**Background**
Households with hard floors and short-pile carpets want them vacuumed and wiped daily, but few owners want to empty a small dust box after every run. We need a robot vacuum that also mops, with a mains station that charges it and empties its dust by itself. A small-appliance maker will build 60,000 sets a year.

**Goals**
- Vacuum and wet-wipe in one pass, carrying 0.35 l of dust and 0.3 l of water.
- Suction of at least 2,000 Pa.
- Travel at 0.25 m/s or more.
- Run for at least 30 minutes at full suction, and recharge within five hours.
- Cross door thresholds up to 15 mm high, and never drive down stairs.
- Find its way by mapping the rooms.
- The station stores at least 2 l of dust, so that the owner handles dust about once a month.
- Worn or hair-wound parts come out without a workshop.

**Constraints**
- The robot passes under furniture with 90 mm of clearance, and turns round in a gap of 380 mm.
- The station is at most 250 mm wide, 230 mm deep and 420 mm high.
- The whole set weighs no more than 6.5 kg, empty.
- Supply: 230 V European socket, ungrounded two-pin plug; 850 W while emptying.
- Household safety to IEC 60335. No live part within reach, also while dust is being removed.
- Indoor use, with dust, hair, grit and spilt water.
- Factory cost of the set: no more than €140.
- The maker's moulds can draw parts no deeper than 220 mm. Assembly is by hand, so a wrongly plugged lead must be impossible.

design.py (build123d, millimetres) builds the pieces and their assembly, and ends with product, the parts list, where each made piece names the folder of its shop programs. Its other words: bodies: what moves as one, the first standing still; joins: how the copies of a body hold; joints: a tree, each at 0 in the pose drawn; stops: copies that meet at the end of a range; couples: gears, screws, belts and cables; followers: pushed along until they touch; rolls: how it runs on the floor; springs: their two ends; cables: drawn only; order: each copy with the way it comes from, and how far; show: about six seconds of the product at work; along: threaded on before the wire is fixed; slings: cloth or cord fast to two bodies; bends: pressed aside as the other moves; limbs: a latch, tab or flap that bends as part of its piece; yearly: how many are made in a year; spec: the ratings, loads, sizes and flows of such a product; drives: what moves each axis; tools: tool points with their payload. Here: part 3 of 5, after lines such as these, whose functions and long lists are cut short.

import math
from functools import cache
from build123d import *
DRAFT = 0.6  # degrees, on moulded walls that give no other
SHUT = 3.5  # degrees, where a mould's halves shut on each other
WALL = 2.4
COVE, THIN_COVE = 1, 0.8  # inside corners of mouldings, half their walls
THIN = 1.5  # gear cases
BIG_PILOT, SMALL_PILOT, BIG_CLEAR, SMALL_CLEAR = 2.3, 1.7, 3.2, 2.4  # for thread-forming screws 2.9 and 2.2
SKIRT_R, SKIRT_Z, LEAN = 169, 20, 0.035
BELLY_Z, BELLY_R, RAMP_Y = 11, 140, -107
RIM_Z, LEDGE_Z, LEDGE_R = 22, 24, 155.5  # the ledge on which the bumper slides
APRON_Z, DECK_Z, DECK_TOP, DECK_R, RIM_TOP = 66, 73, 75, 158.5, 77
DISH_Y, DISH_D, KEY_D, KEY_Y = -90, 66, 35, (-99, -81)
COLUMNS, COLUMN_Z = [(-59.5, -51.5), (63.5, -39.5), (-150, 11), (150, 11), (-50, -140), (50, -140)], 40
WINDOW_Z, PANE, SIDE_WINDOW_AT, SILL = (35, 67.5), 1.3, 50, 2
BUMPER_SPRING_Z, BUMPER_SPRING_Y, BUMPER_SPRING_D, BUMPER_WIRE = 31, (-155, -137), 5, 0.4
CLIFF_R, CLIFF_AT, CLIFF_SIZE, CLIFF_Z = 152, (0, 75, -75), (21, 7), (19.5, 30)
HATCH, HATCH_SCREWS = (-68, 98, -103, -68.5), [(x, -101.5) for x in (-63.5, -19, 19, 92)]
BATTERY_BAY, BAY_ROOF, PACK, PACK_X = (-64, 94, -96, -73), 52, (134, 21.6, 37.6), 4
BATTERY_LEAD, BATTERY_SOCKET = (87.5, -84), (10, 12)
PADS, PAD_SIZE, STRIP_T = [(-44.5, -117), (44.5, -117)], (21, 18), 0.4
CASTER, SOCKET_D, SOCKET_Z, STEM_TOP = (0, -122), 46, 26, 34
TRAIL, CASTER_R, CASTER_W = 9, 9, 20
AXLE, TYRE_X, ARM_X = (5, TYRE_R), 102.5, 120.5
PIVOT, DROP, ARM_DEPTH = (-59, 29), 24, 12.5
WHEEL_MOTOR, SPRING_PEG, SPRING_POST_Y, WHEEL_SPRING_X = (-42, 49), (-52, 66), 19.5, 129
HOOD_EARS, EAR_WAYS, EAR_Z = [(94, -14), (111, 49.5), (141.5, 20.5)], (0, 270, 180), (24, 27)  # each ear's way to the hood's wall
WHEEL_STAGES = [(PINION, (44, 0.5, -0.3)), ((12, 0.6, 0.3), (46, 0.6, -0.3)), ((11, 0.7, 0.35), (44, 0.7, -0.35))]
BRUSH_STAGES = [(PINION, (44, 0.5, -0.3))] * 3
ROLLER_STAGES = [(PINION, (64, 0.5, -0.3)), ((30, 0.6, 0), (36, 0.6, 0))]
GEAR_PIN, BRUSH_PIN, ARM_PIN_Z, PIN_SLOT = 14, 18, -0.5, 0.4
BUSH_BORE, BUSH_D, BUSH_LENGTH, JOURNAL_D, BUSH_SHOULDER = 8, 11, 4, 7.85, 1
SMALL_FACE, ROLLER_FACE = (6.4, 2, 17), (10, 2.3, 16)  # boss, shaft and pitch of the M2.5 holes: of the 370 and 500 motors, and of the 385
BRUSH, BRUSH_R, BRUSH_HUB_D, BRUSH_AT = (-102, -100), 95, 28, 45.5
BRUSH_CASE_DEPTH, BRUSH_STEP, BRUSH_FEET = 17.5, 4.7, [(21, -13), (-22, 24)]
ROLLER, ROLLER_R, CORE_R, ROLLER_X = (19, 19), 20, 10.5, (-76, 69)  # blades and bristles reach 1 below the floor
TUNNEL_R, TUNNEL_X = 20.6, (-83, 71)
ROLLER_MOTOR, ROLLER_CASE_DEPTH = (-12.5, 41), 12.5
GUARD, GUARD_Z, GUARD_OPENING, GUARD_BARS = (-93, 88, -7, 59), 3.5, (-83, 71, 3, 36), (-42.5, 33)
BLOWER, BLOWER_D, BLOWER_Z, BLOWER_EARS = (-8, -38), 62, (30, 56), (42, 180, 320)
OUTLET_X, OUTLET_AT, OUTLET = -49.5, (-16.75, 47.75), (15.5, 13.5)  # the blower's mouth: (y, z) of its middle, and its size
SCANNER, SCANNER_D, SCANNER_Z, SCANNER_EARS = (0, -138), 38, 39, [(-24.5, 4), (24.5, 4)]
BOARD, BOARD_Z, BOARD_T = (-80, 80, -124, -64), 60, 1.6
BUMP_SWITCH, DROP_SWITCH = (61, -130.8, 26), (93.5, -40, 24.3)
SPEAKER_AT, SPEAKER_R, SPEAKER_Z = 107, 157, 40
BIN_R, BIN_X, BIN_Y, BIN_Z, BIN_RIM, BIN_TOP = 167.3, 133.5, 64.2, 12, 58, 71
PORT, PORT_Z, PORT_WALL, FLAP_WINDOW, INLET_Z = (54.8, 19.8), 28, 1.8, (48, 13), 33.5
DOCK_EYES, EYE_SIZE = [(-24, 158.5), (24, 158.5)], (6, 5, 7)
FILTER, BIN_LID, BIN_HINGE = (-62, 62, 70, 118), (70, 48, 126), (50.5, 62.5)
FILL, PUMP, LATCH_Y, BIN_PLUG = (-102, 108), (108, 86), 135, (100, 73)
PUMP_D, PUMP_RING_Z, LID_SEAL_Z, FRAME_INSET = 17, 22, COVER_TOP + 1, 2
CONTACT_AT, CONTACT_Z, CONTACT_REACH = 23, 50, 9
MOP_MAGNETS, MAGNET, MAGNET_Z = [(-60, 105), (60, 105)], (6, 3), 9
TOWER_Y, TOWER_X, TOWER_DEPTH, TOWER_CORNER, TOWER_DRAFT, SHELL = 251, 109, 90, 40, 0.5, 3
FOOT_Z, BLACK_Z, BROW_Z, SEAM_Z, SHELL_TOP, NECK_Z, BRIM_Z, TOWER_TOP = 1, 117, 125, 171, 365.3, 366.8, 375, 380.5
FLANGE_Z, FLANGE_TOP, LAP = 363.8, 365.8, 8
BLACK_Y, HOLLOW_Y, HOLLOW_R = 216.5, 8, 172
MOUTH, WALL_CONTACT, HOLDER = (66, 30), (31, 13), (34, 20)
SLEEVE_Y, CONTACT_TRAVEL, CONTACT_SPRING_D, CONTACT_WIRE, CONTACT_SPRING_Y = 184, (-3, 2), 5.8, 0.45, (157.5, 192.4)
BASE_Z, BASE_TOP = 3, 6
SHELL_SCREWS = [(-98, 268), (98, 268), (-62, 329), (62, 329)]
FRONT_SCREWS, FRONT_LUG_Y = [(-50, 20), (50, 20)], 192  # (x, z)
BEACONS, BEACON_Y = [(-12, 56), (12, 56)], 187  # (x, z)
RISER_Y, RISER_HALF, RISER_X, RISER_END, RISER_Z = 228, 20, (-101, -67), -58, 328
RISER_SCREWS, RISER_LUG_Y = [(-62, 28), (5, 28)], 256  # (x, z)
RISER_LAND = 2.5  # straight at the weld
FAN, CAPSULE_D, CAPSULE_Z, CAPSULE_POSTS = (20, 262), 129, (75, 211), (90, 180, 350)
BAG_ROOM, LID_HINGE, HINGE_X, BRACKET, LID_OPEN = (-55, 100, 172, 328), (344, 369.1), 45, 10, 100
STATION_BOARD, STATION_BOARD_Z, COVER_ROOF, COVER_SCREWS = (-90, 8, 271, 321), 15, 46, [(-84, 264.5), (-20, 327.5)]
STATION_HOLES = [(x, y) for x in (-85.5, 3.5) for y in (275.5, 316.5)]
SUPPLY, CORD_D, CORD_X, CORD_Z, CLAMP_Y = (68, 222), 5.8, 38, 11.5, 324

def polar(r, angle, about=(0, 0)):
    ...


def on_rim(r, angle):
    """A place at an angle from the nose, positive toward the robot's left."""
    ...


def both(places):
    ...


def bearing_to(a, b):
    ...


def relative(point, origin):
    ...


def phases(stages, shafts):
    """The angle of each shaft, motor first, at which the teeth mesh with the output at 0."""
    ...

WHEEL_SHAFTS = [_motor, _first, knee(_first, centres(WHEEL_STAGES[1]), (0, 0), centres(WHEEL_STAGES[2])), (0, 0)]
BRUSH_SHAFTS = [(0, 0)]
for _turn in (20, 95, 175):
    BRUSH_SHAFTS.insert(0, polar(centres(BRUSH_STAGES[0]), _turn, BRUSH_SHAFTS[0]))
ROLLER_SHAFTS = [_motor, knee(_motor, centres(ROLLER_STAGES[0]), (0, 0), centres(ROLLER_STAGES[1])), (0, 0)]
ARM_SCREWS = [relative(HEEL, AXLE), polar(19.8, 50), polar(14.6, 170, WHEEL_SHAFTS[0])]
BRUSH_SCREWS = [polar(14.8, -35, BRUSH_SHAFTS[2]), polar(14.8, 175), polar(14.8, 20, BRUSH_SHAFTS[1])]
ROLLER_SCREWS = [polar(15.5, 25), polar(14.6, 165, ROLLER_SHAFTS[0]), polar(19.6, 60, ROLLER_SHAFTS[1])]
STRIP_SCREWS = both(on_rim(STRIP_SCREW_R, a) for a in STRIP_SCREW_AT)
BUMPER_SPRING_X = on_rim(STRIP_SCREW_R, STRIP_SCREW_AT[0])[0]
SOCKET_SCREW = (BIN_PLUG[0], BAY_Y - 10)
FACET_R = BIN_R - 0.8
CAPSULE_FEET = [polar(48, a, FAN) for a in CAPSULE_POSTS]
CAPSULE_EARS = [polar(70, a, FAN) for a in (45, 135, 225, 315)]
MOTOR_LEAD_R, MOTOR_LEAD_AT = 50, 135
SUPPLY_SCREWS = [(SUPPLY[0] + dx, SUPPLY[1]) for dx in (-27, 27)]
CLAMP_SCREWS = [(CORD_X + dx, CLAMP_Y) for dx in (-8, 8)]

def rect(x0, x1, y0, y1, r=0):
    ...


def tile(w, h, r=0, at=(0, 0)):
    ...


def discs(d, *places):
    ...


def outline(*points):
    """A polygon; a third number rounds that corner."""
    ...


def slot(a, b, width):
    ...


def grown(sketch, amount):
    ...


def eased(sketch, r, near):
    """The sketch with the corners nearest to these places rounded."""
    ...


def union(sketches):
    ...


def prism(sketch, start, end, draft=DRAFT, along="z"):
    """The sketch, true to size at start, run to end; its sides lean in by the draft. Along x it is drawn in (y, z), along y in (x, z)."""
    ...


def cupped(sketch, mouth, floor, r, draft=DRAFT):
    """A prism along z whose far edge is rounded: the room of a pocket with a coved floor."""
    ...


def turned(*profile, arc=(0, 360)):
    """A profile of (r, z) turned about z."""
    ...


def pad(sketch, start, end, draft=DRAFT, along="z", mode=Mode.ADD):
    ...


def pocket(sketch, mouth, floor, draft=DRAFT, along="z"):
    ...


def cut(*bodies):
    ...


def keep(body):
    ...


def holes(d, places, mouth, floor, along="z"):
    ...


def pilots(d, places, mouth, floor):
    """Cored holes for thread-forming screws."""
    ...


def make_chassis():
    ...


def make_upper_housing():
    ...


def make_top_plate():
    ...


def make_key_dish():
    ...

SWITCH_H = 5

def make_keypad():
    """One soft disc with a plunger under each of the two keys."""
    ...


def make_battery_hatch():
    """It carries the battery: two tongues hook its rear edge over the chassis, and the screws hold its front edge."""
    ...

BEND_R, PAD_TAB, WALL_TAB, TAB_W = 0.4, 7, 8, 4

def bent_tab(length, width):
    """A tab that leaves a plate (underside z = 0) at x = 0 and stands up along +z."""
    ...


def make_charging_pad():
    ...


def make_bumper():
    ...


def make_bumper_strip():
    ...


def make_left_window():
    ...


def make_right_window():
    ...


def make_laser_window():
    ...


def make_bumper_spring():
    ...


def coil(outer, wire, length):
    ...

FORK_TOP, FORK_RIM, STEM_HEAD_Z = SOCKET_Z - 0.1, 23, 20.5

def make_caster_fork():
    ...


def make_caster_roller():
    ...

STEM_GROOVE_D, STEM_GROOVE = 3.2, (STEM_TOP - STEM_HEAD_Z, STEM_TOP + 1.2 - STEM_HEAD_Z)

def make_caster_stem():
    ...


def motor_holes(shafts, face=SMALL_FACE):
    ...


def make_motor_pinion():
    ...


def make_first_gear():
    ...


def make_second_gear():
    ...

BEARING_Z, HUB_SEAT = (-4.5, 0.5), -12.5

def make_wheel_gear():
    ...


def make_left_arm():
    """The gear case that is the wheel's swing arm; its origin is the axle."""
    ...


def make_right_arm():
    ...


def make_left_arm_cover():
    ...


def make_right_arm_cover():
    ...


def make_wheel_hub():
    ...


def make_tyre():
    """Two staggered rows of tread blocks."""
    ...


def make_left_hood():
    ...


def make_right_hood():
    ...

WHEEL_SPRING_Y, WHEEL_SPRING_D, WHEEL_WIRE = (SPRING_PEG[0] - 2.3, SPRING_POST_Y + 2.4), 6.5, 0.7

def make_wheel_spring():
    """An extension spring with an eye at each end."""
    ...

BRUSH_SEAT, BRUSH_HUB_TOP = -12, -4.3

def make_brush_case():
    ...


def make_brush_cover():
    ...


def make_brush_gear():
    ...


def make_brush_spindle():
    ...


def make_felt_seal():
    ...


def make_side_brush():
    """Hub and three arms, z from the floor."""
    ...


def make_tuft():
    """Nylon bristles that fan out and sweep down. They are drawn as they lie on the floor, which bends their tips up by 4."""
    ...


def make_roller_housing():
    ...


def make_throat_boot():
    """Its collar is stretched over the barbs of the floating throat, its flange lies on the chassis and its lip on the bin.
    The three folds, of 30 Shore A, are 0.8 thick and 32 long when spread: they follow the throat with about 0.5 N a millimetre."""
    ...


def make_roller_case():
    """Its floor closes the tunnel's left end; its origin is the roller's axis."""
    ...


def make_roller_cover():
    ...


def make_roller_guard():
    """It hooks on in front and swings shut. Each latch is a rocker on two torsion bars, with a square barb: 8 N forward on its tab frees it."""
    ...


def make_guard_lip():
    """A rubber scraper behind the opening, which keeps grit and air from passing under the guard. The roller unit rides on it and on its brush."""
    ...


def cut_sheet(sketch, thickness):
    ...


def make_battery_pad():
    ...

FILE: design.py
# ================================================================ station
def taper(z):
    return (z - SEAM_Z) * math.tan(math.radians(TOWER_DRAFT))


def tower_plan(z, inset=0):
    grow = taper(z) - inset
    return tile(2 * (TOWER_X + grow), 2 * (TOWER_DEPTH + grow), TOWER_CORNER + grow, (0, TOWER_Y))


def tower_body(top, bottom, inset=0):
    return prism(tower_plan(top, inset), top, bottom, TOWER_DRAFT)


def shell_ears():
    return discs(6.8, *SHELL_SCREWS) + union(slot(at, (math.copysign(106, at[0]), at[1]) if abs(at[0]) > 90 else (at[0], 338), 2.2) for at in SHELL_SCREWS)


def exhaust_slots():
    return union(tile(2.5, 30, 1.2, (x, 48)) for x in range(-56, 57, 7))


def cord_notch():
    return slot((CORD_X, CORD_Z), (CORD_X, -5), 9)


def indicator_outline(grow=0):
    return outline((-14.5 - grow, SEAM_Z), (14.5 + grow, SEAM_Z), (13 + grow, SEAM_Z + 7 + grow, 2.5), (-13 - grow, SEAM_Z + 7 + grow, 2.5))


def black_plan(inset, back):
    grow = taper(BLACK_Z) - inset
    x, y, r = TOWER_X + grow, TOWER_Y - TOWER_DEPTH + 0.8 - grow, TOWER_CORNER + 1 + grow
    flare = lambda at: (at - BLACK_Y) * math.tan(math.radians(DRAFT))
    plan = outline((-x - flare(back), back), (-x - flare(y), y, r), (x + flare(y), y, r), (x + flare(back), back)) - discs(2 * (HOLLOW_R + inset), (0, HOLLOW_Y))
    return eased(plan, 14 - inset, both([(80, y)]))


def soffit():
    """The slope from the hollow of the black front out to the straight brow above it."""
    r, centre = TOWER_CORNER + taper(BROW_Z) + 0.15, (TOWER_X - TOWER_CORNER, TOWER_Y - TOWER_DEPTH + TOWER_CORNER)
    side = [(centre[0] + r, TOWER_Y), *(polar(r, a, centre) for a in (0, -31, -62, -76, -90))]
    points = side + [(-x, y) for x, y in reversed(side)]
    brow = Wire([Edge.make_three_point_arc(*points[k:k + 3]) for k in (1, 3, 6, 8)] + [Edge.make_line(points[k - 1], points[k]) for k in (0, 1, 6, 11)])
    return Solid.make_loft([Pos(0, 0, BLACK_Z) * black_plan(0, TOWER_Y).face().outer_wire(), Pos(0, 0, BROW_Z) * brow], ruled=True)


def black_notch(gap=0):
    return prism(outline((100, -5), (BLACK_Y + 1.2 - gap, -5), (BLACK_Y - gap, BLACK_Z - gap, 4), (100, BLACK_Z - gap)), -120, 120, 0, "x")


@cache
def make_lower_shell():
    within, front, behind = tower_body(SEAM_Z, FOOT_Z, 1), rect(-120, 120, 150, 196), Pos(0, 2.4, 2.4)
    with BuildPart() as p:
        add(tower_body(SEAM_Z, FOOT_Z))
        cut(tower_body(SEAM_Z, FOOT_Z, SHELL))
        pocket(tower_plan(FOOT_Z, SHELL - 0.5), FOOT_Z, BASE_TOP)  # seat of the base
        add(prism(shell_ears(), BASE_TOP, BASE_TOP + 11) & within)
        add((prism(front, BLACK_Z, BROW_Z + 2.2, 0) & within) - behind * soffit() - behind * prism(black_plan(0.1, TOWER_Y), BLACK_Z + 0.1, BLACK_Z - 5, 2))
        cut(prism(rect(-120, 120, 150, 205), BLACK_Z, BROW_Z, 0) - soffit())
        cut(black_notch())
        pad(tower_plan(SEAM_Z, 1.6) - tower_plan(SEAM_Z, SHELL) - rect(-20, 20, 100, 200), SEAM_Z, SEAM_Z + LAP)  # the upper shell is solvent-bonded on this lap
        pilots(BIG_PILOT, SHELL_SCREWS, BASE_TOP, BASE_TOP + 9)
        pocket(exhaust_slots(), 345, 334, 0, "y")
        pocket(cord_notch(), 345, 334, 0, "y")
    return p.part


def hinge_notches():
    return prism(union(rect(x - 13.8, x + 13.8, 335, 350) for x in (-HINGE_X, HINGE_X)), SHELL_TOP, FLANGE_Z - BRACKET - 1.5, SHUT)


@cache
def make_upper_shell():
    with BuildPart() as p:
        add(tower_body(SHELL_TOP, SEAM_Z))
        cut(tower_body(SHELL_TOP, SEAM_Z, SHELL))
        pocket(tower_plan(SEAM_Z, 1.55), SEAM_Z, SEAM_Z + LAP + 0.2)
        pocket(indicator_outline(0.05), 155, 170, 0, "y")
        cut(hinge_notches())
    return p.part


LENS_Y, LAMP_Z = TOWER_Y - TOWER_DEPTH, SEAM_Z + 4


@cache
def make_indicator_lens():
    with BuildPart() as p:
        pad(indicator_outline(), LENS_Y + SHELL, LENS_Y, 0, "y")
        pad(rect(-18, 18, SEAM_Z, SEAM_Z + LAP + 6, 1), LENS_Y + SHELL, LENS_Y + SHELL + 1.4, 0, "y")
        pad(discs(6, (0, LAMP_Z)), LENS_Y + SHELL + 1.4, LENS_Y + 9.4, DRAFT, "y")
        holes(3.1, [(0, LAMP_Z)], LENS_Y + 9.4, LENS_Y + SHELL + 1.4, "y")
    return p.part


def black_body(inset=0):
    """The black front filled out to behind its edges."""
    return prism(black_plan(inset + taper(SEAM_Z - 30), 300), BLACK_Z + 30, -30, TOWER_DRAFT)


HOLDER_X, HOLDER_Y = on_rim(FACET_R + 2 * STRIP_T, 180 - CONTACT_AT)  # the middle of the holder's face, with the robot docked
WALL_CONTACTS, HOLDER_FACE, TAB_SKEW = both([(HOLDER_X, CONTACT_Z)]), 2, math.tan(math.radians(CONTACT_AT))


def holder_outline(grow=0, at=(0, 0)):
    return tile(HOLDER[0] + 2 * grow, HOLDER[1] + 2 * grow, HOLDER[1] / 2 - 0.1 + grow, at)


def mouth_outline(inset=0):
    return tile(MOUTH[0] - 2 * inset, MOUTH[1] - 2 * inset, 8 - inset, (0, PORT_Z))


@cache
def make_black_front():
    with BuildPart() as p:
        add(black_body())
        pad(outline((100, FOOT_Z + 1.1), (BLACK_Y + 1, FOOT_Z), (BLACK_Y - 0.1, BLACK_Z - 0.1, 4), (100, BLACK_Z - 1.2)), -120, 120, 0, "x", Mode.INTERSECT)
        pad(mouth_outline(-6) - mouth_outline(-4), 182, 172, DRAFT, "y")
        cut(black_body(SHELL - 0.2))
        add(prism(union(holder_outline(2.3, at) for at in WALL_CONTACTS), 160, SLEEVE_Y, DRAFT, "y") & black_body(1))  # sleeves that guide the contacts
        pocket(union(holder_outline(0.25, at) for at in WALL_CONTACTS), SLEEVE_Y, 155, DRAFT, "y")
        pocket(mouth_outline(-0.2), 165, 190, 0, "y")
        pad(discs(6.6, *FRONT_SCREWS), 175, FRONT_LUG_Y, DRAFT, "y")
        pocket(discs(BIG_PILOT + 0.15, *FRONT_SCREWS), FRONT_LUG_Y, 177, DRAFT, "y")
        pad(discs(6, *BEACONS), 181, BEACON_Y, DRAFT, "y")
        holes(3.1, BEACONS, BEACON_Y, BEACON_Y - 4.6, "y")
    return p.part


def barbed_tab():
    """Across and along a tab of the wall contact, from the end of its bend. It slants, so as to run along the holder's axis."""
    root, shoulder, half = BEND_R + STRIP_T, STRIP_T + 0.6 * HOLDER_FACE, TAB_W / 2
    flank = [(half, root), (half, shoulder), (half + 0.7, shoulder), (half - 0.6, WALL_TAB)]
    return outline(*[(u - (v - root) * TAB_SKEW, v) for u, v in flank + [(-u, v) for u, v in reversed(flank)]])


@cache
def make_wall_contact():
    """Its face lies in z = 0. The holder is moulded round its two barbed tabs, and one is the solder tail."""
    half, r = WALL_CONTACT[1] / 2, BEND_R + STRIP_T
    with BuildPart() as p:
        pad(tile(*WALL_CONTACT[::-1], 6.4), 0, STRIP_T, 0)
        with PolarLocations(half, 2):
            add(bent_tab(r + 0.1, TAB_W) & prism(tile(9, 9), 0, r, 0))
        for side in (-1, 1):
            pad(barbed_tab(), side * (half + BEND_R), side * (half + r), 0, "x")
    return p.part


HOLDER_FLANGE = SLEEVE_Y - CONTACT_TRAVEL[0] - HOLDER_Y
POST_Y = HOLDER_Y + HOLDER_FLANGE + 2 + CONTACT_TRAVEL[1] - 0.3


def holder_body(inset=0):
    """Along y, and faced square to the robot's rim."""
    return prism(holder_outline(-inset), HOLDER_FLANGE + 2, -10, DRAFT, "y") - prism(Rot(0, 0, -CONTACT_AT) * rect(-40, 40, -40, inset), -20, 20, 0)


def contact_in_holder():
    face = Plane((0, 0, 0), x_dir=(0, 0, 1), z_dir=(*on_rim(1, 180 - CONTACT_AT), 0))
    return Location(face.offset(-STRIP_T)) * make_wall_contact()


@cache
def make_contact_holder():
    """A plunger that a spring pushes out 3 past where the docked robot holds it, up to its flange."""
    seat, rear, contact = CONTACT_SPRING_Y[0] - HOLDER_Y, HOLDER_FLANGE + 2, contact_in_holder()
    with BuildPart() as p:
        add(holder_body())
        pad(holder_outline(1.6), HOLDER_FLANGE, rear, 0, "y")
        cut(holder_body(HOLDER_FACE) - prism(discs(CONTACT_SPRING_D + 3.6), -5, rear - 1, DRAFT, "y"))
        pocket(discs(CONTACT_SPRING_D + 0.9), rear, seat, DRAFT, "y")
        cut(contact)
    return p.part


@cache
def make_contact_spring():
    return coil(CONTACT_SPRING_D, CONTACT_WIRE, CONTACT_SPRING_Y[1] - CONTACT_SPRING_Y[0])


def lug(x, y, z):
    """An upright of the base with a notch for a screw along y."""
    pad(rect(x - 7, x + 7, y, y + 2.6) + union(rect(x + side * 5.2, x + side * 7, y, y + 9) for side in (-1, 1)), BASE_TOP, z + 5, 0.5)
    pocket(slot((x, z), (x, z + 9), BIG_CLEAR), y - 1, y + 3, 0, "y")


TOOTH, TOOTH_PITCH = 1.2, 4.5  # of the cord's anchorage


def cover_plan(inset=0):
    return grown(rect(*STATION_BOARD, 2), 2.6 - inset)


def cover_ears(width):
    middle = sum(STATION_BOARD[2:]) / 2
    return union(slot((x, y), (x, y + math.copysign(4, middle - y)), width) for x, y in COVER_SCREWS) - cover_plan(1)


# notches for the leads as (place in the wall, width, top)
LEAD_NOTCHES = {"mains": ((9.8, 302), 6.4, 26), "supply in": ((9.8, 287), 3.6, 26), "motor": ((-12, 269.2), 4.6, 38), "front": ((-67, 269.2), 6, 39), "side": ((-91.8, 294.5), 7, 39)}


def lead_notches():
    across = lambda x, y: STATION_BOARD[2] < y < STATION_BOARD[3]
    return [prism(tile(*((4, w) if across(*at) else (w, 4)), 0, at), STATION_BOARD_Z, top) for at, w, top in LEAD_NOTCHES.values()]


@cache
def make_board_cover():
    """Keeps the motor's exhaust, with its brush dust, off the mains board."""
    with BuildPart() as p:
        add(cupped(cover_plan(), STATION_BOARD_Z, COVER_ROOF, THIN_COVE + 1.6))
        pad(cover_ears(8), STATION_BOARD_Z, STATION_BOARD_Z + BOARD_T, 0)
        cut(cupped(cover_plan(1.6), STATION_BOARD_Z, COVER_ROOF - 1.6, THIN_COVE))
        cut(*lead_notches())
        holes(BIG_CLEAR, COVER_SCREWS, STATION_BOARD_Z, STATION_BOARD_Z + BOARD_T)
    return p.part


@cache
def make_base():
    plan = tower_plan(FOOT_Z, SHELL - 0.2) & (black_plan(SHELL + 1.3, 400) + rect(-120, 120, BLACK_Y + 1.5, 400))
    grid = union([rect(-75, 28, 262, 263.6), rect(88, 89.6, 245, 310)])
    cheeks = union(rect(CORD_X + side * (CORD_D / 2 + 0.1), CORD_X + side * 5.4, CLAMP_Y - 6, CLAMP_Y + 6) for side in (-1, 1))
    with BuildPart() as p:
        pad(plan, BASE_Z, BASE_TOP, 0)
        pad(grid, BASE_TOP, BASE_TOP + 5)
        pad(discs(10.4, *CAPSULE_FEET), BASE_TOP, CAPSULE_Z[0])
        pocket(discs(6.6, *CAPSULE_FEET), BASE_Z, CAPSULE_Z[0] - 11)
        pilots(BIG_PILOT, CAPSULE_FEET, CAPSULE_Z[0], CAPSULE_Z[0] - 9)
        pad(cover_plan() - cover_plan(1.6) + discs(6.4, *STATION_HOLES, *SUPPLY_SCREWS) + cover_ears(6.4), BASE_TOP, STATION_BOARD_Z)
        pilots(BIG_PILOT, [*STATION_HOLES, *SUPPLY_SCREWS, *COVER_SCREWS], STATION_BOARD_Z, BASE_TOP - 0.6)
        pad(discs(6.4, *CLAMP_SCREWS) + cheeks, BASE_TOP, CORD_Z + CORD_D / 2)
        pad(union(tile(8, 2, 0, (CORD_X, CLAMP_Y + side * TOOTH_PITCH / 2)) for side in (-1, 1)), BASE_TOP, CORD_Z - CORD_D / 2 + TOOTH - 0.2, 8)  # they stand between the clamp's teeth
        pilots(BIG_PILOT, CLAMP_SCREWS, CORD_Z + CORD_D / 2, BASE_TOP)
        for x, z in FRONT_SCREWS:
            lug(x, FRONT_LUG_Y, z)
        for x, z in RISER_SCREWS:
            lug(x, RISER_LUG_Y, z)
        for x, z in WALL_CONTACTS:  # posts that seat the contacts' springs and end their stroke
            pad(rect(x - 6.5, x + 6.5, POST_Y, POST_Y + 3.6) + union(rect(x + side * 4.1, x + side * 6.5, POST_Y, POST_Y + 11) for side in (-1, 1)), BASE_TOP, z + 4, 0.5)
            pocket(slot((x, z), (x, z + 9), CONTACT_SPRING_D + 0.5), POST_Y - 1, CONTACT_SPRING_Y[1], 0, "y")
        holes(BIG_CLEAR, SHELL_SCREWS, BASE_Z, BASE_TOP)
    return p.part


def riser_plan(inset=0, past=0):
    (x0, x1), low, high = RISER_X, PORT_Z - 18 + inset, PORT_Z + 18 - inset
    end, top, under = RISER_END + past, RISER_Z + 18 - inset, RISER_Z - 18 + inset
    return outline((34 - inset, low, 9 - inset), (34 - inset, high, 9 - inset), (x1 - inset, high, 14 + inset), (x1 - inset, under, 5 + inset), (end, under), (end, top), (x0 + inset, top, 34 - inset), (x0 + inset, low, 46 - inset))


def riser_room(way):
    return prism(riser_plan(WALL, 9), RISER_Y, RISER_Y + way * (RISER_HALF - WALL), SHUT, "y")


def riser_half(way):
    pad(riser_plan(), RISER_Y, RISER_Y + way * RISER_LAND, 0, "y")
    pad(riser_plan(0, 2), RISER_Y + way * RISER_LAND, RISER_Y + way * RISER_HALF, SHUT, "y")
    pocket(rect(RISER_END, 0, RISER_Z - 25, RISER_Z + 25), RISER_Y, RISER_Y + way * RISER_HALF, -DRAFT, "y")  # the face for the gasket
    cut(riser_room(way))


SPIGOT_Y = 189


@cache
def make_riser_front():
    face = RISER_Y - RISER_HALF
    with BuildPart() as p:
        riser_half(-1)
        pad(mouth_outline(2.6), face, SPIGOT_Y, DRAFT, "y")
        pocket(mouth_outline(4.8), face + WALL, SPIGOT_Y, DRAFT, "y")
        pad((riser_plan(1.2) - riser_plan(WALL, 9)) & rect(-200, 200, 0, RISER_Z - 25), RISER_Y, RISER_Y + 1, 0, "y")  # tongue for the weld
    return p.part


@cache
def make_riser_back():
    with BuildPart() as p:
        riser_half(1)
        pocket(riser_plan(1.1) & rect(-200, 200, 0, RISER_Z - 24.5), RISER_Y, RISER_Y + 1.1, 0, "y")
        pad(discs(6.4, *RISER_SCREWS), RISER_Y + RISER_HALF, RISER_LUG_Y, DRAFT, "y")
        pocket(discs(BIG_PILOT + 0.06, *RISER_SCREWS), RISER_LUG_Y, RISER_LUG_Y - 8.4, DRAFT, "y")
    return p.part


MOUTH_R, MOUTH_FOAM, MOUTH_BORE = BIN_R + 3.2, 5, (54, 20)


def round_robot(r):
    return prism(discs(2 * r), -20, 80, 0)


@cache
def make_mouth():
    """A rubber sleeve on the riser's spigot, hollowed to the robot's rim."""
    with BuildPart() as p:
        pad(mouth_outline(), RISER_Y - RISER_HALF, 160, 0.3, "y")
        cut(prism(mouth_outline(3), RISER_Y - RISER_HALF, 160, 0.3, "y") - round_robot(MOUTH_R + 2.5))
        pocket(tile(*MOUTH_BORE, 4, (0, PORT_Z)), 160, 180, 0, "y")
        cut(round_robot(MOUTH_R))
    return p.part


@cache
def make_mouth_seal():
    """Soft enough for the robot's wheels to squeeze it."""
    with BuildPart() as p:
        pad(mouth_outline() - tile(*MOUTH_BORE, 4, (0, PORT_Z)), MOUTH_R, 155, 1, "y")
        keep(round_robot(MOUTH_R))
        cut(round_robot(MOUTH_R - MOUTH_FOAM))
    return p.part


@cache
def make_riser_gasket():
    return cut_sheet(tile(48, 44, 3) - tile(35, 31, 2), 5)


@cache
def make_collar_gasket():
    return cut_sheet(tile(47, 47, 6) - discs(36), 4)


CAPSULE_FLOOR, FAN_D, FAN_Z = CAPSULE_Z[0] + SHELL, 112, (86, 98, 168, 206)


@cache
def make_capsule():
    bottom, top = CAPSULE_Z
    with BuildPart() as p:
        pad(discs(CAPSULE_D, FAN), top, bottom)
        pad(discs(6.6, *CAPSULE_EARS) + union(slot(at, polar(7, bearing_to(at, FAN), at), 2.4) for at in CAPSULE_EARS), top, top - 11)
        cut(cupped(discs(CAPSULE_D - 2 * SHELL, FAN), top, CAPSULE_FLOOR, SHELL / 2))
        pad(discs(46, FAN) - discs(42, FAN), CAPSULE_FLOOR, CAPSULE_FLOOR + 12)
        pocket(union(slot(polar(28, a, FAN), polar(39, a, FAN), 6) for a in range(0, 360, 20)), bottom, CAPSULE_FLOOR, 0)
        holes(BIG_CLEAR, CAPSULE_FEET, bottom, CAPSULE_FLOOR)
        pocket(Pos(*FAN) * Rot(0, 0, MOTOR_LEAD_AT) * tile(10.5, 18, 2, (MOTOR_LEAD_R, 0)), bottom, CAPSULE_FLOOR, 0)  # passes the motor's plug
        pilots(BIG_PILOT, CAPSULE_EARS, top, top - 9)
    return p.part


@cache
def make_motor_seat():
    with BuildPart() as p:
        add(turned((11, CAPSULE_FLOOR), (21, CAPSULE_FLOOR), (21.1, FAN_Z[1]), (15, FAN_Z[1]), (15, FAN_Z[0]), (11, FAN_Z[0])))
        pocket(discs(36) - discs(28), CAPSULE_FLOOR, FAN_Z[0] - 3, 2)
    return p.part


@cache
def make_motor_ring():
    r, top = CAPSULE_D / 2 - SHELL, CAPSULE_Z[1] + 0.8
    with BuildPart() as p:
        add(turned((FAN_D / 2, FAN_Z[3] - 10), (r - 0.15, FAN_Z[3] - 10), (r, top), (46, top), (46, FAN_Z[3]), (FAN_D / 2, FAN_Z[3])))
    return p.part


ROOM_FLOOR, COLLAR_X, COLLAR_HALF = CAPSULE_Z[1] + SHELL, (-48.9, -46.7), 28
COLLAR_Z, SHELF_X, HINGE_SHELF_Y = RISER_Z - 30, -43.5, LID_HINGE[0] + 4.3
SHELF_Z, BAG_SWITCH = COLLAR_Z - 7.5, (-48.2, RISER_Y + 12)
BAG_LEAD, BAG_PLUG = (BAG_SWITCH[0] - 0.9, BAG_SWITCH[1]), (4, 6)


def bag_room(inset=0):
    x0, x1, y0, y1 = BAG_ROOM
    under_shelf = prism(rect(-70, SHELF_X - SHELL + 0.8 + inset, RISER_Y - 29 - inset, RISER_Y + 29 + inset, 1 + inset), CAPSULE_Z[1] - 1, SHELF_Z - SHELL + inset)
    return prism(rect(x0 + inset, x1 - inset, y0 + inset, y1 - inset, 24 - inset), FLANGE_TOP, CAPSULE_Z[1] + inset) - under_shelf


def bag_inlet():
    return prism(tile(35, 31, 3, (RISER_Y, RISER_Z)), -140, BAG_ROOM[0] + SHELL + 0.8, 0, "x")


@cache
def make_dust_chamber():
    """It seats on the capsule alone: its flange floats in the mouth of the upper shell."""
    grille = union(tile(3, 9, 1.4, (x, y)) for i in range(-7, 8) for j in range(-3, 4) if math.dist((x := FAN[0] + 6 * i, y := FAN[1] + 12 * j + 6 * (i % 2)), FAN) < 39)
    lip, cheek = COLLAR_X[1], COLLAR_HALF
    rail = [(BAG_ROOM[0] + 1, cheek), (lip, cheek), (lip, cheek - 4), (lip + 2.7, cheek - 4), (lip + 2.7, cheek + 2.7), (BAG_ROOM[0] + 1, cheek + 2.7)]
    rails = union(outline(*[(x, RISER_Y + side * y) for x, y in rail]) for side in (-1, 1))
    with BuildPart() as p:
        pad(tower_plan(FLANGE_Z, SHELL + 0.2) + union(rect(x - 13, x + 13, 335, HINGE_SHELF_Y) for x in (-HINGE_X, HINGE_X)), FLANGE_Z, FLANGE_TOP, 0)
        pad(tower_plan(FLANGE_Z, SHELL + 0.2) - tower_plan(FLANGE_Z, SHELL + 1.8), FLANGE_Z, FLANGE_Z - 3, 0)
        pad(union(rect(x - 13, x + 13, 337, HINGE_SHELF_Y) + union(rect(x + dx - 1.1, x + dx + 1.1, 312, 338) for dx in (-5, 5)) for x in (-HINGE_X, HINGE_X)), FLANGE_Z, FLANGE_Z - BRACKET)
        pocket(union(rect(x + a, x + b, 339, HINGE_SHELF_Y - 2) for x in (-HINGE_X, HINGE_X) for a, b in ((-11, -6.1), (-3.9, 3.9), (6.1, 11))), FLANGE_Z - BRACKET, FLANGE_Z)
        saddle = prism(rect(-TOWER_X + 2, RISER_X[1] - 6, RISER_Y - 1.4, RISER_Y + 1.4), FLANGE_Z, RISER_Z - 12)
        add(saddle - prism(riser_plan(-0.1), RISER_Y - 3, RISER_Y + 3, 0, "y"))  # holds the riser against its gasket
        add(bag_room())
        cut(bag_room(SHELL))
        add(prism(rails, SHELF_Z - 1, RISER_Z + 22, 0.5) & bag_room(1))  # the bag's collar slides down these
        pad(union(rect(BAG_ROOM[0] + 2, lip + 2.5, RISER_Y + dy - 0.9, RISER_Y + dy + 0.9) for dy in (-12, 0)), SHELF_Z, COLLAR_Z)
        pad(rect(BAG_ROOM[0] + 2, SHELF_X - 0.4, BAG_SWITCH[1] - 8, BAG_SWITCH[1] + 8), SHELF_Z, SHELF_Z + 3, 0)
        pocket(tile(6, 13, 0, BAG_SWITCH), SHELF_Z + 3, SHELF_Z, 0)
        pad(union(Pos(*FAN) * Rot(0, 0, 90 * k) * rect(50, 51.6, -30, 30) for k in range(4)), ROOM_FLOOR, ROOM_FLOOR + 6)  # they frame the filter
        pocket(grille, CAPSULE_Z[1], ROOM_FLOOR, 0)
        holes(BIG_CLEAR, CAPSULE_EARS, CAPSULE_Z[1], ROOM_FLOOR)
        pocket(tile(*BAG_PLUG, 0.5, BAG_LEAD), SHELF_Z - SHELL, SHELF_Z, 0)
        cut(bag_inlet())
        for x in (-HINGE_X, HINGE_X):
            pad(slot(LID_HINGE, (LID_HINGE[0], FLANGE_Z - 2), 5) & rect(300, 400, FLANGE_TOP, 400), x - 4, x + 4, 0, "x")
        holes(2.46, [LID_HINGE], -60, 60, "x")
    return p.part


@cache
def make_motor_filter():
    return cut_sheet(tile(99, 99, 18), 8)


@cache
def make_lid_liner():
    """The lid's underside, with the flaring neck and the hinge's knuckles."""
    y, z = LID_HINGE
    knuckle = outline((y - 6, z - 2.2), (y + 2.5, z - 2.2, 2.3), (y + 2.5, BRIM_Z), (y - 6, BRIM_Z))
    with BuildPart() as p:
        pad(tower_plan(FLANGE_Z, -0.4), BRIM_Z, BRIM_Z - 4, 24)
        pad(tower_plan(FLANGE_Z, 1.4), BRIM_Z - 4, NECK_Z, 3)
        for x in (-HINGE_X - 8, -HINGE_X + 8, HINGE_X - 8, HINGE_X + 8):
            pad(knuckle, x - 3.7, x + 3.7, 0, "x")
        pocket(tower_plan(FLANGE_Z, 3.2), BRIM_Z, NECK_Z + 2.2, 3)
        ribs = [tile(1.6, 162, 0, (x, TOWER_Y)) for x in range(-55, 66, 30)] + [tile(200, 1.6, 0, (0, TOWER_Y + dy)) for dy in range(-45, 46, 30)]
        pad(union(ribs), NECK_Z + 2, BRIM_Z + 1.6)  # they bear the suction
        fillet([e for e in p.edges() if abs(e.center().Z - NECK_Z - 2.2) < 0.001], THIN_COVE)
        pad(tower_plan(FLANGE_Z, 1.9) - tower_plan(FLANGE_Z, 3.2), BRIM_Z, BRIM_Z + 0.8, 0)  # tongue for the weld
        holes(2.7, [LID_HINGE], -60, 60, "x")
    return p.part


@cache
def make_tower_lid():
    with BuildPart() as p:
        pad(tower_plan(FLANGE_Z, -0.8), BRIM_Z, 378.3, 1)
        fillet(p.edges().group_by(Axis.Z)[-1], 1)
        for inset, z in ((0.4, 378.1), (9, 379.4), (21, 380.2), (36, TOWER_TOP)):  # the crown
            with BuildSketch(Plane.XY.offset(z)):
                add(tower_plan(FLANGE_Z, inset))
        loft()
        pocket(tower_plan(FLANGE_Z, 1.8), BRIM_Z, BRIM_Z + 0.9, 0)
        pocket(tower_plan(FLANGE_Z, 3.2), BRIM_Z, 376.2, 5)
        pocket(tower_plan(FLANGE_Z, 4), 376.2, 378, 85)
    return p.part


@cache
def make_lid_gasket():
    x0, x1, y0, y1 = BAG_ROOM
    return cut_sheet(rect(x0 - 3, x1 + 3, y0 - 3, y1 + 3, 27) - rect(x0 + 2, x1 - 2, y0 + 2, y1 - 2, 22), 1.5)


@cache
def make_cord_clamp():
    """Its three teeth and the base's two bite the sheath from both sides, between cheeks that keep the cord from spreading."""
    with BuildPart() as p:
        pad(tile(23, 12, 3), 0, 2, 0)
        pad(union(tile(CORD_D - 0.2, 1.8, 0, (0, k * TOOTH_PITCH)) for k in (-1, 0, 1)), 0, -TOOTH, 15)
        holes(BIG_CLEAR, [(-8, 0), (8, 0)], 0, 2)
    return p.part


@cache
def make_station_board():
    with BuildPart() as p:
        pad(rect(*STATION_BOARD, 2), 0, BOARD_T, 0)
        holes(BIG_CLEAR, STATION_HOLES, 0, BOARD_T)
    return p.part


# ================================================================ bought parts, drawn to their outside
def cross_recess(size, top, depth):
    pocket(tile(size, size / 4) + tile(size / 4, size), top, top - depth, 0)


@cache
def make_pan_screw(d, length, head, height, point):
    with BuildPart() as p:
        add(turned((0, -length), (0.1 * d if point else 0.38 * d, -length), (d / 2, -length + (0.8 * d if point else 0.3)), (d / 2, 0), (head / 2, 0), (head / 2, height * 0.55), (head * 0.33, height), (0, height)))
        cross_recess(head * 0.5, height, height * 0.5)
    return p.part


def big_screw(length):
    return make_pan_screw(2.9, length, 5.5, 2.4, True)


def small_screw():
    return make_pan_screw(2.2, 6.5, 4.2, 1.83, True)


def motor_screw():
    return make_pan_screw(2.5, 4, 5, 2.1, False)


@cache
def make_flat_screw():
    with BuildPart() as p:
        add(turned((0, -6.5), (0.2, -6.5), (1.1, -4.8), (1.1, -1), (2.1, 0), (0, 0)))
        cross_recess(2.2, 0, 0.6)
    return p.part


@cache
def make_dowel(d, length):
    with BuildPart() as p:
        add(turned((0, 0), (0.4 * d, 0), (d / 2, 0.1 * d), (d / 2, length - 0.1 * d), (0.4 * d, length), (0, length)))
    return p.part


@cache
def make_ring(outer, inner, height):
    return cut_sheet(discs(outer) - discs(inner), height)


@cache
def make_magnet():
    return cut_sheet(discs(MAGNET[0]), MAGNET[1])


@cache
def make_o_ring(bore, cord):
    with BuildPart() as p:
        Torus((bore + cord) / 2, cord / 2)
    return p.part


@cache
def make_motor(d, length, encoder=False, face=SMALL_FACE):
    """A brushed can motor: its face is z = 0, its shaft points to +z."""
    boss, bore, pitch = face[0] / 2, face[1] / 2 + 0.05, face[2]
    with BuildPart() as p:
        add(turned((bore, 1.4), (boss, 1.4), (boss, 0), (d / 2, 0, 1), (d / 2, -length), (bore, -length), (bore, 2 - length), (d / 2 - 3, 2 - length), (d / 2 - 3, -4), (bore, -4)))
        holes(2.5, both([(pitch / 2, 0)]), 0, -3.4)
        pad(union(tile(0.5, 2.4, 0, (x, 0)) for x in (2.5 - d / 2, d / 2 - 2.5)), -length, -length - 2.5, 0)
        if encoder:
            pad(tile(20, 16, 3) - discs(4), -length, -length - 1, 0)
    return p.part


@cache
def make_rotor(d, length, shaft, encoder=False, face=SMALL_FACE):
    with BuildPart() as p:
        pad(discs(face[1]), shaft, -length - 3 * encoder, 0)
        pad(discs(d - 7), -4.1, 2.1 - length, 0)
        if encoder:
            pad(discs(13), -length - 1.4, -length - 3.4, 0)
    return p.part


@cache
def make_blower():
    (low, top), (mouth, y) = BLOWER_Z, relative((OUTLET_X, OUTLET_AT[0]), BLOWER)
    with BuildPart() as p:
        pad(discs(BLOWER_D) + rect(mouth, 0, y - OUTLET[0] / 2 - 1.5, y + OUTLET[0] / 2 + 1.5), low + 4, top, 0)
        pad(discs(34), low + 4, low, 0)
        pad(union(slot((0, 0), polar(37, a), 10) for a in BLOWER_EARS), low + 8, low + 10, 0)
        holes(6.5, [polar(37, a) for a in BLOWER_EARS], low + 8, low + 10)
        pocket(discs(BLOWER_D - 3) + rect(mouth - 1, 0, y - OUTLET[0] / 2, y + OUTLET[0] / 2), low + 11, top - 1.5, 0)
        holes(32, [(0, 0)], top - 1.5, top)
        holes(3.1, [(0, 0)], low + 1, low + 11)
    return p.part


def impeller(r, z0, z1, blades):
    pad(discs(2 * r), z0, z0 + 1, 0)
    pad(union(slot(polar(0.45 * r, a), polar(r - 1, a + 50), 1) for a in range(0, 360, 360 // blades)), z0 + 1, z1, 0)


@cache
def make_blower_impeller():
    with BuildPart() as p:
        impeller(25, BLOWER_Z[0] + 11.2, BLOWER_Z[1] - 1.7, 9)
        pad(discs(12), BLOWER_Z[0] + 12, BLOWER_Z[0] + 18, 20)
        pad(discs(3), BLOWER_Z[0] + 1.1, BLOWER_Z[0] + 12, 0)
    return p.part


@cache
def make_grommet(outer, groove, bore, cheek, gap):
    with BuildPart() as p:
        add(turned((bore / 2, 0), (outer / 2, 0), (outer / 2, cheek), (groove / 2, cheek), (groove / 2, cheek + gap), (outer / 2, cheek + gap), (outer / 2, 2 * cheek + gap), (bore / 2, 2 * cheek + gap)))
    return p.part


@cache
def make_spacer():
    with BuildPart() as p:
        add(turned((1.55, 0), (2, 0), (2, 5.7), (4, 5.7), (4, 6.2), (1.55, 6.2)))
    return p.part


@cache
def make_scanner_base():
    with BuildPart() as p:
        pad(discs(SCANNER_D), 0, 12, 0)
        pad(slot(*SCANNER_EARS, 6), 0, 2, 0)
        holes(SMALL_CLEAR, SCANNER_EARS, 0, 2)
        pocket(discs(SCANNER_D - 3) - discs(18), 12, 3, 0)
        holes(4.1, [(0, 0)], 12, 2)
    return p.part


@cache
def make_scanner_cover():
    with BuildPart() as p:
        pad(discs(SCANNER_D), 12, 29, 2)
        pocket(discs(SCANNER_D - 2.4), 12, 27.8, 2)
    return p.part


@cache
def make_scanner_head():
    with BuildPart() as p:
        pad(discs(4), 2.1, 13, 0)
        pad(discs(31), 12.2, 13.2, 0)
        pad(rect(-10, 10, -6, 8, 1), 13.2, 27.6, 0)
        pad(discs(8, (-4.8, 18)) + discs(6, (5, 18)), -6, -12, 0, "y")
    return p.part


@cache
def make_cliff_sensor(wall_eye=False):
    w, h = CLIFF_SIZE
    with BuildPart() as p:
        pad(tile(w - 4, h - 0.4, 1.5), *CLIFF_Z, 0)
        arm = [(-1.1, CLIFF_Z[1]), (-0.2, CLIFF_Z[1]), (-0.2, CLIFF_Z[0]), (0.4, CLIFF_Z[0]), (-0.5, CLIFF_Z[0] - 1.4), (-1.1, CLIFF_Z[0] - 1.4)]
        for side in (-1, 1):
            pad(outline(*[(side * (w / 2 + x), z) for x, z in arm]), -1.4, 1.4, 0, "y")
        pad(tile(w + 2, h + 1, 2), CLIFF_Z[1], CLIFF_Z[1] + 2, 0)
        pocket(tile(w - 5.6, 4.8, 2.3) - tile(1.2, h), CLIFF_Z[0], CLIFF_Z[0] + 1, 0)
        if wall_eye:
            pad(tile(16, h, 1), CLIFF_Z[1] + 2, 58, 0)
            holes(5, both([(4, 51)]), -h / 2, -h / 2 + 1, "y")
    return p.part


@cache
def make_switch():
    with BuildPart() as p:
        pad(tile(12.8, 6.5) - discs(2, (-3.25, 0), (3.25, 0)), 0, 5.8, 0)
    return p.part


@cache
def make_switch_leaf(lift=3, reach=7):
    with BuildPart() as p:
        pad(outline((-6.2, -3.25), (-5, -3.25), (reach, -2.95 - lift), (reach - 0.1, -3.25 - lift), (-5.1, -3.55), (-6.2, -3.55)), 0.9, 4.9, 0)
    return p.part


@cache
def make_key_switch():
    with BuildPart() as p:
        pad(tile(6, 6), 0, 3.5, 0)
        pad(discs(3.5), 3.5, SWITCH_H, 0)
    return p.part


@cache
def make_dock_eye():
    """It looks along +y."""
    with BuildPart() as p:
        pad(tile(*EYE_SIZE[:2]), 0, EYE_SIZE[2], 0)
        pad(discs(3.6, (0, 4.5)), EYE_SIZE[1] / 2, EYE_SIZE[1] / 2 + 1.4, 30, "y")
    return p.part


@cache
def make_bag_plug():
    with BuildPart() as p:
        pad(tile(BAG_PLUG[0] + 0.04, BAG_PLUG[1] + 0.04, 0.5), 0, -8, 0)
    return p.part


@cache
def make_speaker():
    with BuildPart() as p:
        add(turned((0, 0), (9, 0), (9, 2), (14, 3), (14, 5), (12.5, 5), (4, 3.5), (0, 4)))
    return p.part


@cache
def make_battery():
    with BuildPart() as p:
        pad(tile(PACK[1], PACK[2], 5), -PACK[0] / 2, PACK[0] / 2, 0, "x")
    return p.part


PLUG_Z = (BAY_ROOF - 14, BAY_ROOF - 6)


@cache
def make_battery_socket():
    w, h = BATTERY_SOCKET
    with BuildPart() as p:
        pad(tile(w - 0.3, h - 0.3, 2), PLUG_Z[1], BAY_ROOF + WALL, 0)
        pad(tile(w + 2, h + 3, 2), BAY_ROOF + WALL, BAY_ROOF + WALL + 1.2, 0)
        pocket(tile(w - 3, h - 3, 1), PLUG_Z[1], BAY_ROOF, 0)
    return p.part


@cache
def make_battery_plug():
    w, h = BATTERY_SOCKET
    with BuildPart() as p:
        pad(tile(w - 1, h - 0.3, 1), *PLUG_Z, 0)
        pad(tile(w - 2.96, h - 2.96, 1), PLUG_Z[1], BAY_ROOF - 0.2, 0)
    return p.part


@cache
def make_connector():
    """Either half of the bin's spring connector; the screw is the origin and the contacts face +y."""
    with BuildPart() as p:
        pad(rect(-3, 3, -3, 5, 1), 0, 1.5, 0)
        pad(rect(-9, 9, 4, (BIN_PLUG[1] - SOCKET_SCREW[1]) / 2), 0, 6, 0)
        holes(SMALL_CLEAR, [(0, 0)], 0, 1.5)
    return p.part

@cache
def make_pump():
    with BuildPart() as p:
        pad(discs(PUMP_D), 0, 38, 0)
        pad(discs(2, (-2, 0), (2, 0)), 38, 42, 0)
    return p.part


@cache
def make_filter():
    x0, x1, y0, y1 = FILTER
    w, h = x1 - x0 - 2 * FRAME_INSET - 3, y1 - y0 - 2 * FRAME_INSET - 3
    with BuildPart() as p:
        pad(tile(w, h, 2.6), 0, 9, 0)
        pocket(union(tile(1.6, h - 6, 0, (x, 0)) for x in range(-54, 55, 4)), 9, 2, 0)
    return p.part


@cache
def make_suction_motor():
    tail, frame, fan, top = FAN_Z
    with BuildPart() as p:
        add(turned((0, tail), (15, tail), (15, frame), (38, frame, 5), (38, fan), (FAN_D / 2, fan), (FAN_D / 2, top, 3), (19, top), (19, top - 1), (FAN_D / 2 - 1, top - 1), (FAN_D / 2 - 1, fan + 18), (4.1, fan + 18), (4.1, fan - 8), (21, fan - 8), (21, frame + 6), (4.1, frame + 6), (4.1, tail + 2), (0, tail + 2)))
        holes(12, [polar(46.5, a) for a in range(0, 360, 45)], fan, fan + 18)
    return p.part


@cache
def make_suction_rotor():
    tail, frame, fan, top = FAN_Z
    with BuildPart() as p:
        pad(discs(8), tail + 2.1, fan + 24, 0)
        pad(discs(40), frame + 6.1, fan - 8.1, 0)
        impeller(48, fan + 20, top - 2, 9)
    return p.part


@cache
def make_bag():
    x0, x1, y0, y1 = SHELF_X + 1.5, BAG_ROOM[1] - 7, BAG_ROOM[2] + 7, BAG_ROOM[3] - 7
    low, top, neck = ROOM_FLOOR + 8, FLANGE_Z - 6, (RISER_Y, RISER_Z)
    with BuildPart() as p:
        pad(rect(x0, x1, y0, y1, 22), low, top, 0)
        pad(discs(40, neck), COLLAR_X[1], x0 + 1, 0, "x")
        pad(tile(2 * COLLAR_HALF, 2 * (RISER_Z - COLLAR_Z), 4, neck), *COLLAR_X, 0, "x")
        pocket(rect(x0 + 1, x1 - 1, y0 + 1, y1 - 1, 21), low + 1, top - 1, 0)
        holes(36, [neck], COLLAR_X[0], x0 + 2, "x")
    return p.part


@cache
def make_supply():
    with BuildPart() as p:
        pad(tile(46, 34, 2), 0, 24, 0)
        pad(slot((-27, 0), (27, 0), 8), 0, 1.6, 0)
        holes(BIG_CLEAR, both([(27, 0)]), 0, 1.6)
    return p.part


@cache
def make_lamp():
    with BuildPart() as p:
        add(turned((0, -1), (1.9, -1), (1.9, 0), (1.5, 0), (1.5, 4.3, 1.4), (0, 4.3)))
    return p.part


@cache
def make_foot():
    with BuildPart() as p:
        add(turned((0, 0), (5, 0), (4.2, -3), (0, -3)))
    return p.part


PLUG_D = 36.5


@cache
def make_mains_plug():
    """Contour plug, CEE 7/17: pins of 4.8, 19 apart, on a face of 36.5."""
    z = PLUG_D / 2
    with BuildPart() as p:
        pad(discs(PLUG_D, (0, z)) - union(tile(4.4, 7, 0, (0, z + side * z)) for side in (-1, 1)), 14, 18, 0, "y")
        pad(tile(34, 16, 6, (0, z)), 14, 0, 3, "y")
        pad(tile(22, 13, 5, (0, z)), 0, -22, 6, "y")
        pad(discs(4.8, *both([(9.5, z)])), 18, 37, 0, "y")
    return p.part


# ================================================================ assembly
SIDES = (1, -1)  # left, then right
WHEEL_CAN, BRUSH_CAN, ROLLER_CAN = (24.4, 30.8), (32, 19.5), (27.7, 38)
WHEEL_PHASES, BRUSH_PHASES, ROLLER_PHASES = (phases(*train) for train in ((WHEEL_STAGES, WHEEL_SHAFTS), (BRUSH_STAGES, BRUSH_SHAFTS), (ROLLER_STAGES, ROLLER_SHAFTS)))
UNDER, MAINS_PLUG = Rot(180, 0, 0), (-55, 400)


def axial(x, at, side=1, angle=0):
    """On a line along x through (y, z), facing to that side."""
    return Location(Plane((x, *at), x_dir=(0, 1, 0), z_dir=(side, 0, 0))) * Rot(0, 0, side * angle)


def lengthwise(y, at, way=1):
    return Location(Plane((at[0], y, at[1]), x_dir=(1, 0, 0), z_dir=(0, way, 0)))


def on_arm(side, at=(0, 0), h=0, angle=0):
    return axial(side * (ARM_X + h), (AXLE[0] + at[0], AXLE[1] + at[1]), side, angle)


def on_brush(at=(0, 0), h=0, angle=0):
    return Pos(BRUSH[0] + at[0], BRUSH[1] + at[1], LEDGE_Z + h) * Rot(0, 0, angle)


def on_roller(at=(0, 0), h=0, angle=0):
    return axial(TUNNEL_X[1] + h, (ROLLER[0] + at[0], ROLLER[1] + at[1]), 1, angle)


def on_facet(side, r, way, up):
    """Square to the robot's rim at a charging contact, facing out (1) or in (-1), with x up (1) or down (-1)."""
    x, y = on_rim(1, 180 - side * CONTACT_AT)
    return Location(Plane((r * x, r * y, CONTACT_Z), x_dir=(0, 0, up), z_dir=(way * x, way * y, 0)))


def across(shafts):
    return bearing_to(*shafts[:2]) + 90


BUMP_PLACES = [Pos(side * BUMP_SWITCH[0], BUMP_SWITCH[1], BUMP_SWITCH[2] + 5.8 * (side < 0)) * Rot(0, 180 * (side < 0), 0) for side in SIDES]
DROP_PLACES = [axial(side * DROP_SWITCH[0] + 2.9, DROP_SWITCH[1:], -1) for side in SIDES]
BAG_PLACE = axial(BAG_SWITCH[0] - 2.9, (BAG_SWITCH[1], SHELF_Z + 3.25), 1, 180)

if __name__ == "__main__":
    home, lid_h, brush_top = Location(), ARM_DEPTH + THIN, BRUSH_CASE_DEPTH + THIN
    assembly = Compound(children=[
        home * make_chassis(),  # Chassis-1
        home * make_upper_housing(),  # Upper housing-1
        home * make_top_plate(),  # Top plate-1
        Pos(0, DISH_Y, DECK_TOP) * make_key_dish(),  # Key dish-1
        Pos(0, DISH_Y, DECK_TOP) * make_keypad(),  # Keypad-1
        *[Pos(*at, COLUMN_Z - 2) * UNDER * big_screw(9.5) for at in COLUMNS],  # Housing screw
        home * make_battery_hatch(),  # Battery hatch-1
        *[Pos(*at, BELLY_Z) * UNDER * make_flat_screw() for at in HATCH_SCREWS],  # Hatch screw
        Pos(PACK_X, sum(BATTERY_BAY[2:]) / 2, BAY_ROOF - PACK[2] / 2) * make_battery(),  # Battery-1
        Pos(*BATTERY_LEAD) * make_battery_socket(),  # Battery socket-1
        Pos(*BATTERY_LEAD) * make_battery_plug(),  # Battery plug-1
        *[Pos(PACK_X + dx, sum(BATTERY_BAY[2:]) / 2, BELLY_Z + 2) * make_battery_pad() for dx in (-45, 45)],  # Battery pad
        *[Pos(*at, BELLY_Z + 0.3 - STRIP_T) * make_charging_pad() for at in PADS],  # Charging pad
        Pos(0, -CLIFF_R) * make_cliff_sensor(),  # Cliff sensor-1
        *[Rot(0, 0, a) * Pos(0, -CLIFF_R) * make_cliff_sensor(True) for a in CLIFF_AT[1:]],  # Side sensor
        Rot(0, 0, SPEAKER_AT) * lengthwise(0.45 - SPEAKER_R, (0, SPEAKER_Z), -1) * make_speaker(),  # Speaker-1
        # bumper
        home * make_bumper(),  # Bumper-1
        home * make_bumper_strip(),  # Bumper strip-1
        Rot(0, 0, SIDE_WINDOW_AT) * make_left_window(),  # Left window-1
        Rot(0, 0, -SIDE_WINDOW_AT) * make_right_window(),  # Right window-1
        home * make_laser_window(),  # Laser window-1
        *[Pos(*at, SKIRT_Z) * UNDER * make_flat_screw() for at in STRIP_SCREWS],  # Strip screw
        *[lengthwise(BUMPER_SPRING_Y[0], (side * BUMPER_SPRING_X, BUMPER_SPRING_Z)) * make_bumper_spring() for side in SIDES],  # Bumper spring
        *[place * make_switch() for place in [*BUMP_PLACES, *DROP_PLACES, BAG_PLACE]],  # Switch
        *[place * make_switch_leaf() for place in DROP_PLACES],  # Switch leaf
        # the bumper's peg meets these after 0.5 of its stroke, and trips them at 1.8
        *[place * make_switch_leaf(4.8, 14) for place in BUMP_PLACES],  # Long leaf
        # the bag's collar holds this lever down by 2
        BAG_PLACE * make_switch_leaf(1),  # Pressed leaf-1
        # caster
        Pos(*CASTER) * make_caster_fork(),  # Caster fork-1
        Pos(*CASTER, STEM_HEAD_Z) * make_caster_stem(),  # Caster stem-1
        Pos(*CASTER, STEM_HEAD_Z + sum(STEM_GROOVE) / 2) * make_o_ring(STEM_GROOVE_D, 0.8),  # Stem ring-1
        axial(0, (CASTER[1] - TRAIL, CASTER_R)) * make_caster_roller(),  # Caster roller-1
        axial(-13, (CASTER[1] - TRAIL, CASTER_R)) * make_dowel(3, 26),  # Caster axle-1
        # drive wheels
        on_arm(1) * make_left_arm(),  # Left arm-1
        on_arm(-1) * make_right_arm(),  # Right arm-1
        on_arm(1) * make_left_arm_cover(),  # Left arm cover-1
        on_arm(-1) * make_right_arm_cover(),  # Right arm cover-1
        *[on_arm(side, at, lid_h) * make_flat_screw() for side in SIDES for at in ARM_SCREWS],  # Arm screw
        *[axial(side * (ARM_X - 5), PIVOT, side) * make_dowel(4, 24) for side in SIDES],  # Pivot pin
        *[on_arm(side, WHEEL_SHAFTS[0], 0, across(WHEEL_SHAFTS)) * make_motor(*WHEEL_CAN, True) for side in SIDES],  # Wheel motor
        *[on_arm(side, WHEEL_SHAFTS[0]) * make_rotor(*WHEEL_CAN, 7, True) for side in SIDES],  # Wheel rotor
        *[on_arm(side, at, THIN) * motor_screw() for side in SIDES for at in motor_holes(WHEEL_SHAFTS)],  # Motor screw
        *[on_arm(side, WHEEL_SHAFTS[0], 2, WHEEL_PHASES[0]) * make_motor_pinion() for side in SIDES],  # Motor pinion
        *[on_arm(side, at, ARM_PIN_Z) * make_dowel(2, GEAR_PIN) for side in SIDES for at in WHEEL_SHAFTS[1:3]],  # Gear pin
        *[on_arm(side, WHEEL_SHAFTS[1], 0, WHEEL_PHASES[1]) * make_first_gear() for side in SIDES],  # First gear
        *[on_arm(side, WHEEL_SHAFTS[2], 0, WHEEL_PHASES[2]) * make_second_gear() for side in SIDES],  # Second gear
        *[on_arm(side) * make_wheel_gear() for side in SIDES],  # Wheel gear
        *[on_arm(side, h=BEARING_Z[0]) * make_ring(19, 13.1, 5) for side in SIDES],  # Bearing outer ring
        *[on_arm(side, h=BEARING_Z[0]) * make_ring(12.9, 10, 5) for side in SIDES],  # Bearing inner ring
        *[on_arm(side) * make_wheel_hub() for side in SIDES],  # Wheel hub
        *[on_arm(side) * make_tyre() for side in SIDES],  # Tyre
        *[on_arm(side, h=HUB_SEAT - 2) * UNDER * big_screw(9.5) for side in SIDES],  # Hub screw
        home * make_left_hood(),  # Left hood-1
        home * make_right_hood(),  # Right hood-1
        *[Pos(side * x, y, EAR_Z[1]) * big_screw(13) for side in SIDES for x, y in HOOD_EARS],  # Hood screw
        *[lengthwise(WHEEL_SPRING_Y[0], (side * WHEEL_SPRING_X, SPRING_PEG[1])) * Rot(0, 0, 90) * make_wheel_spring() for side in SIDES],  # Wheel spring
        # side brush
        on_brush() * make_brush_case(),  # Brush case-1
        on_brush() * make_brush_cover(),  # Brush cover-1
        *[on_brush(at, brush_top) * make_flat_screw() for at in BRUSH_SCREWS],  # Brush cover screw
        *[on_brush(at, THIN) * small_screw() for at in BRUSH_FEET],  # Brush case screw
        on_brush(BRUSH_SHAFTS[0], brush_top, across(BRUSH_SHAFTS)) * UNDER * make_motor(*BRUSH_CAN),  # Brush motor-1
        on_brush(BRUSH_SHAFTS[0], brush_top) * UNDER * make_rotor(*BRUSH_CAN, 8.5),  # Brush rotor-1
        *[on_brush(at, BRUSH_CASE_DEPTH) * UNDER * motor_screw() for at in motor_holes(BRUSH_SHAFTS)],  # Motor screw
        on_brush(BRUSH_SHAFTS[0], 10.7, BRUSH_PHASES[0]) * make_motor_pinion(),  # Motor pinion-3
        *[on_brush(at) * make_dowel(2, BRUSH_PIN) for at in BRUSH_SHAFTS[1:3]],  # Brush pin
        *[on_brush(BRUSH_SHAFTS[k], BRUSH_STEP * (2 - k), BRUSH_PHASES[k]) * make_brush_gear() for k in (1, 2)],  # Brush gear
        on_brush(h=THIN - BUSH_LENGTH) * make_ring(BUSH_D, BUSH_BORE, BUSH_LENGTH),  # Bush-1
        on_brush() * make_brush_spindle(),  # Brush spindle-1
        on_brush(h=-4) * make_felt_seal(),  # Felt seal-1
        Pos(*BRUSH) * make_side_brush(),  # Side brush-1
        *[Pos(*BRUSH) * Rot(0, 0, BRUSH_AT + 120 * k) * make_tuft() for k in range(3)],  # Tuft
        on_brush(h=BRUSH_SEAT - 2) * UNDER * big_screw(9.5),  # Hub screw-3
        # roller unit
        home * make_roller_housing(),  # Roller housing-1
        home * make_throat_boot(),  # Throat boot-1
        home * make_roller_guard(),  # Roller guard-1
        Pos(0, GUARD_OPENING[3], GUARD_Z) * make_guard_lip(),  # Guard lip-1
        on_roller() * make_roller_case(),  # Roller case-1
        on_roller() * make_roller_cover(),  # Roller cover-1
        *[on_roller(at, ROLLER_CASE_DEPTH + THIN) * make_flat_screw() for at in ROLLER_SCREWS],  # Roller cover screw
        on_roller(ROLLER_SHAFTS[0], 0, across(ROLLER_SHAFTS)) * make_motor(*ROLLER_CAN, face=ROLLER_FACE),  # Roller motor-1
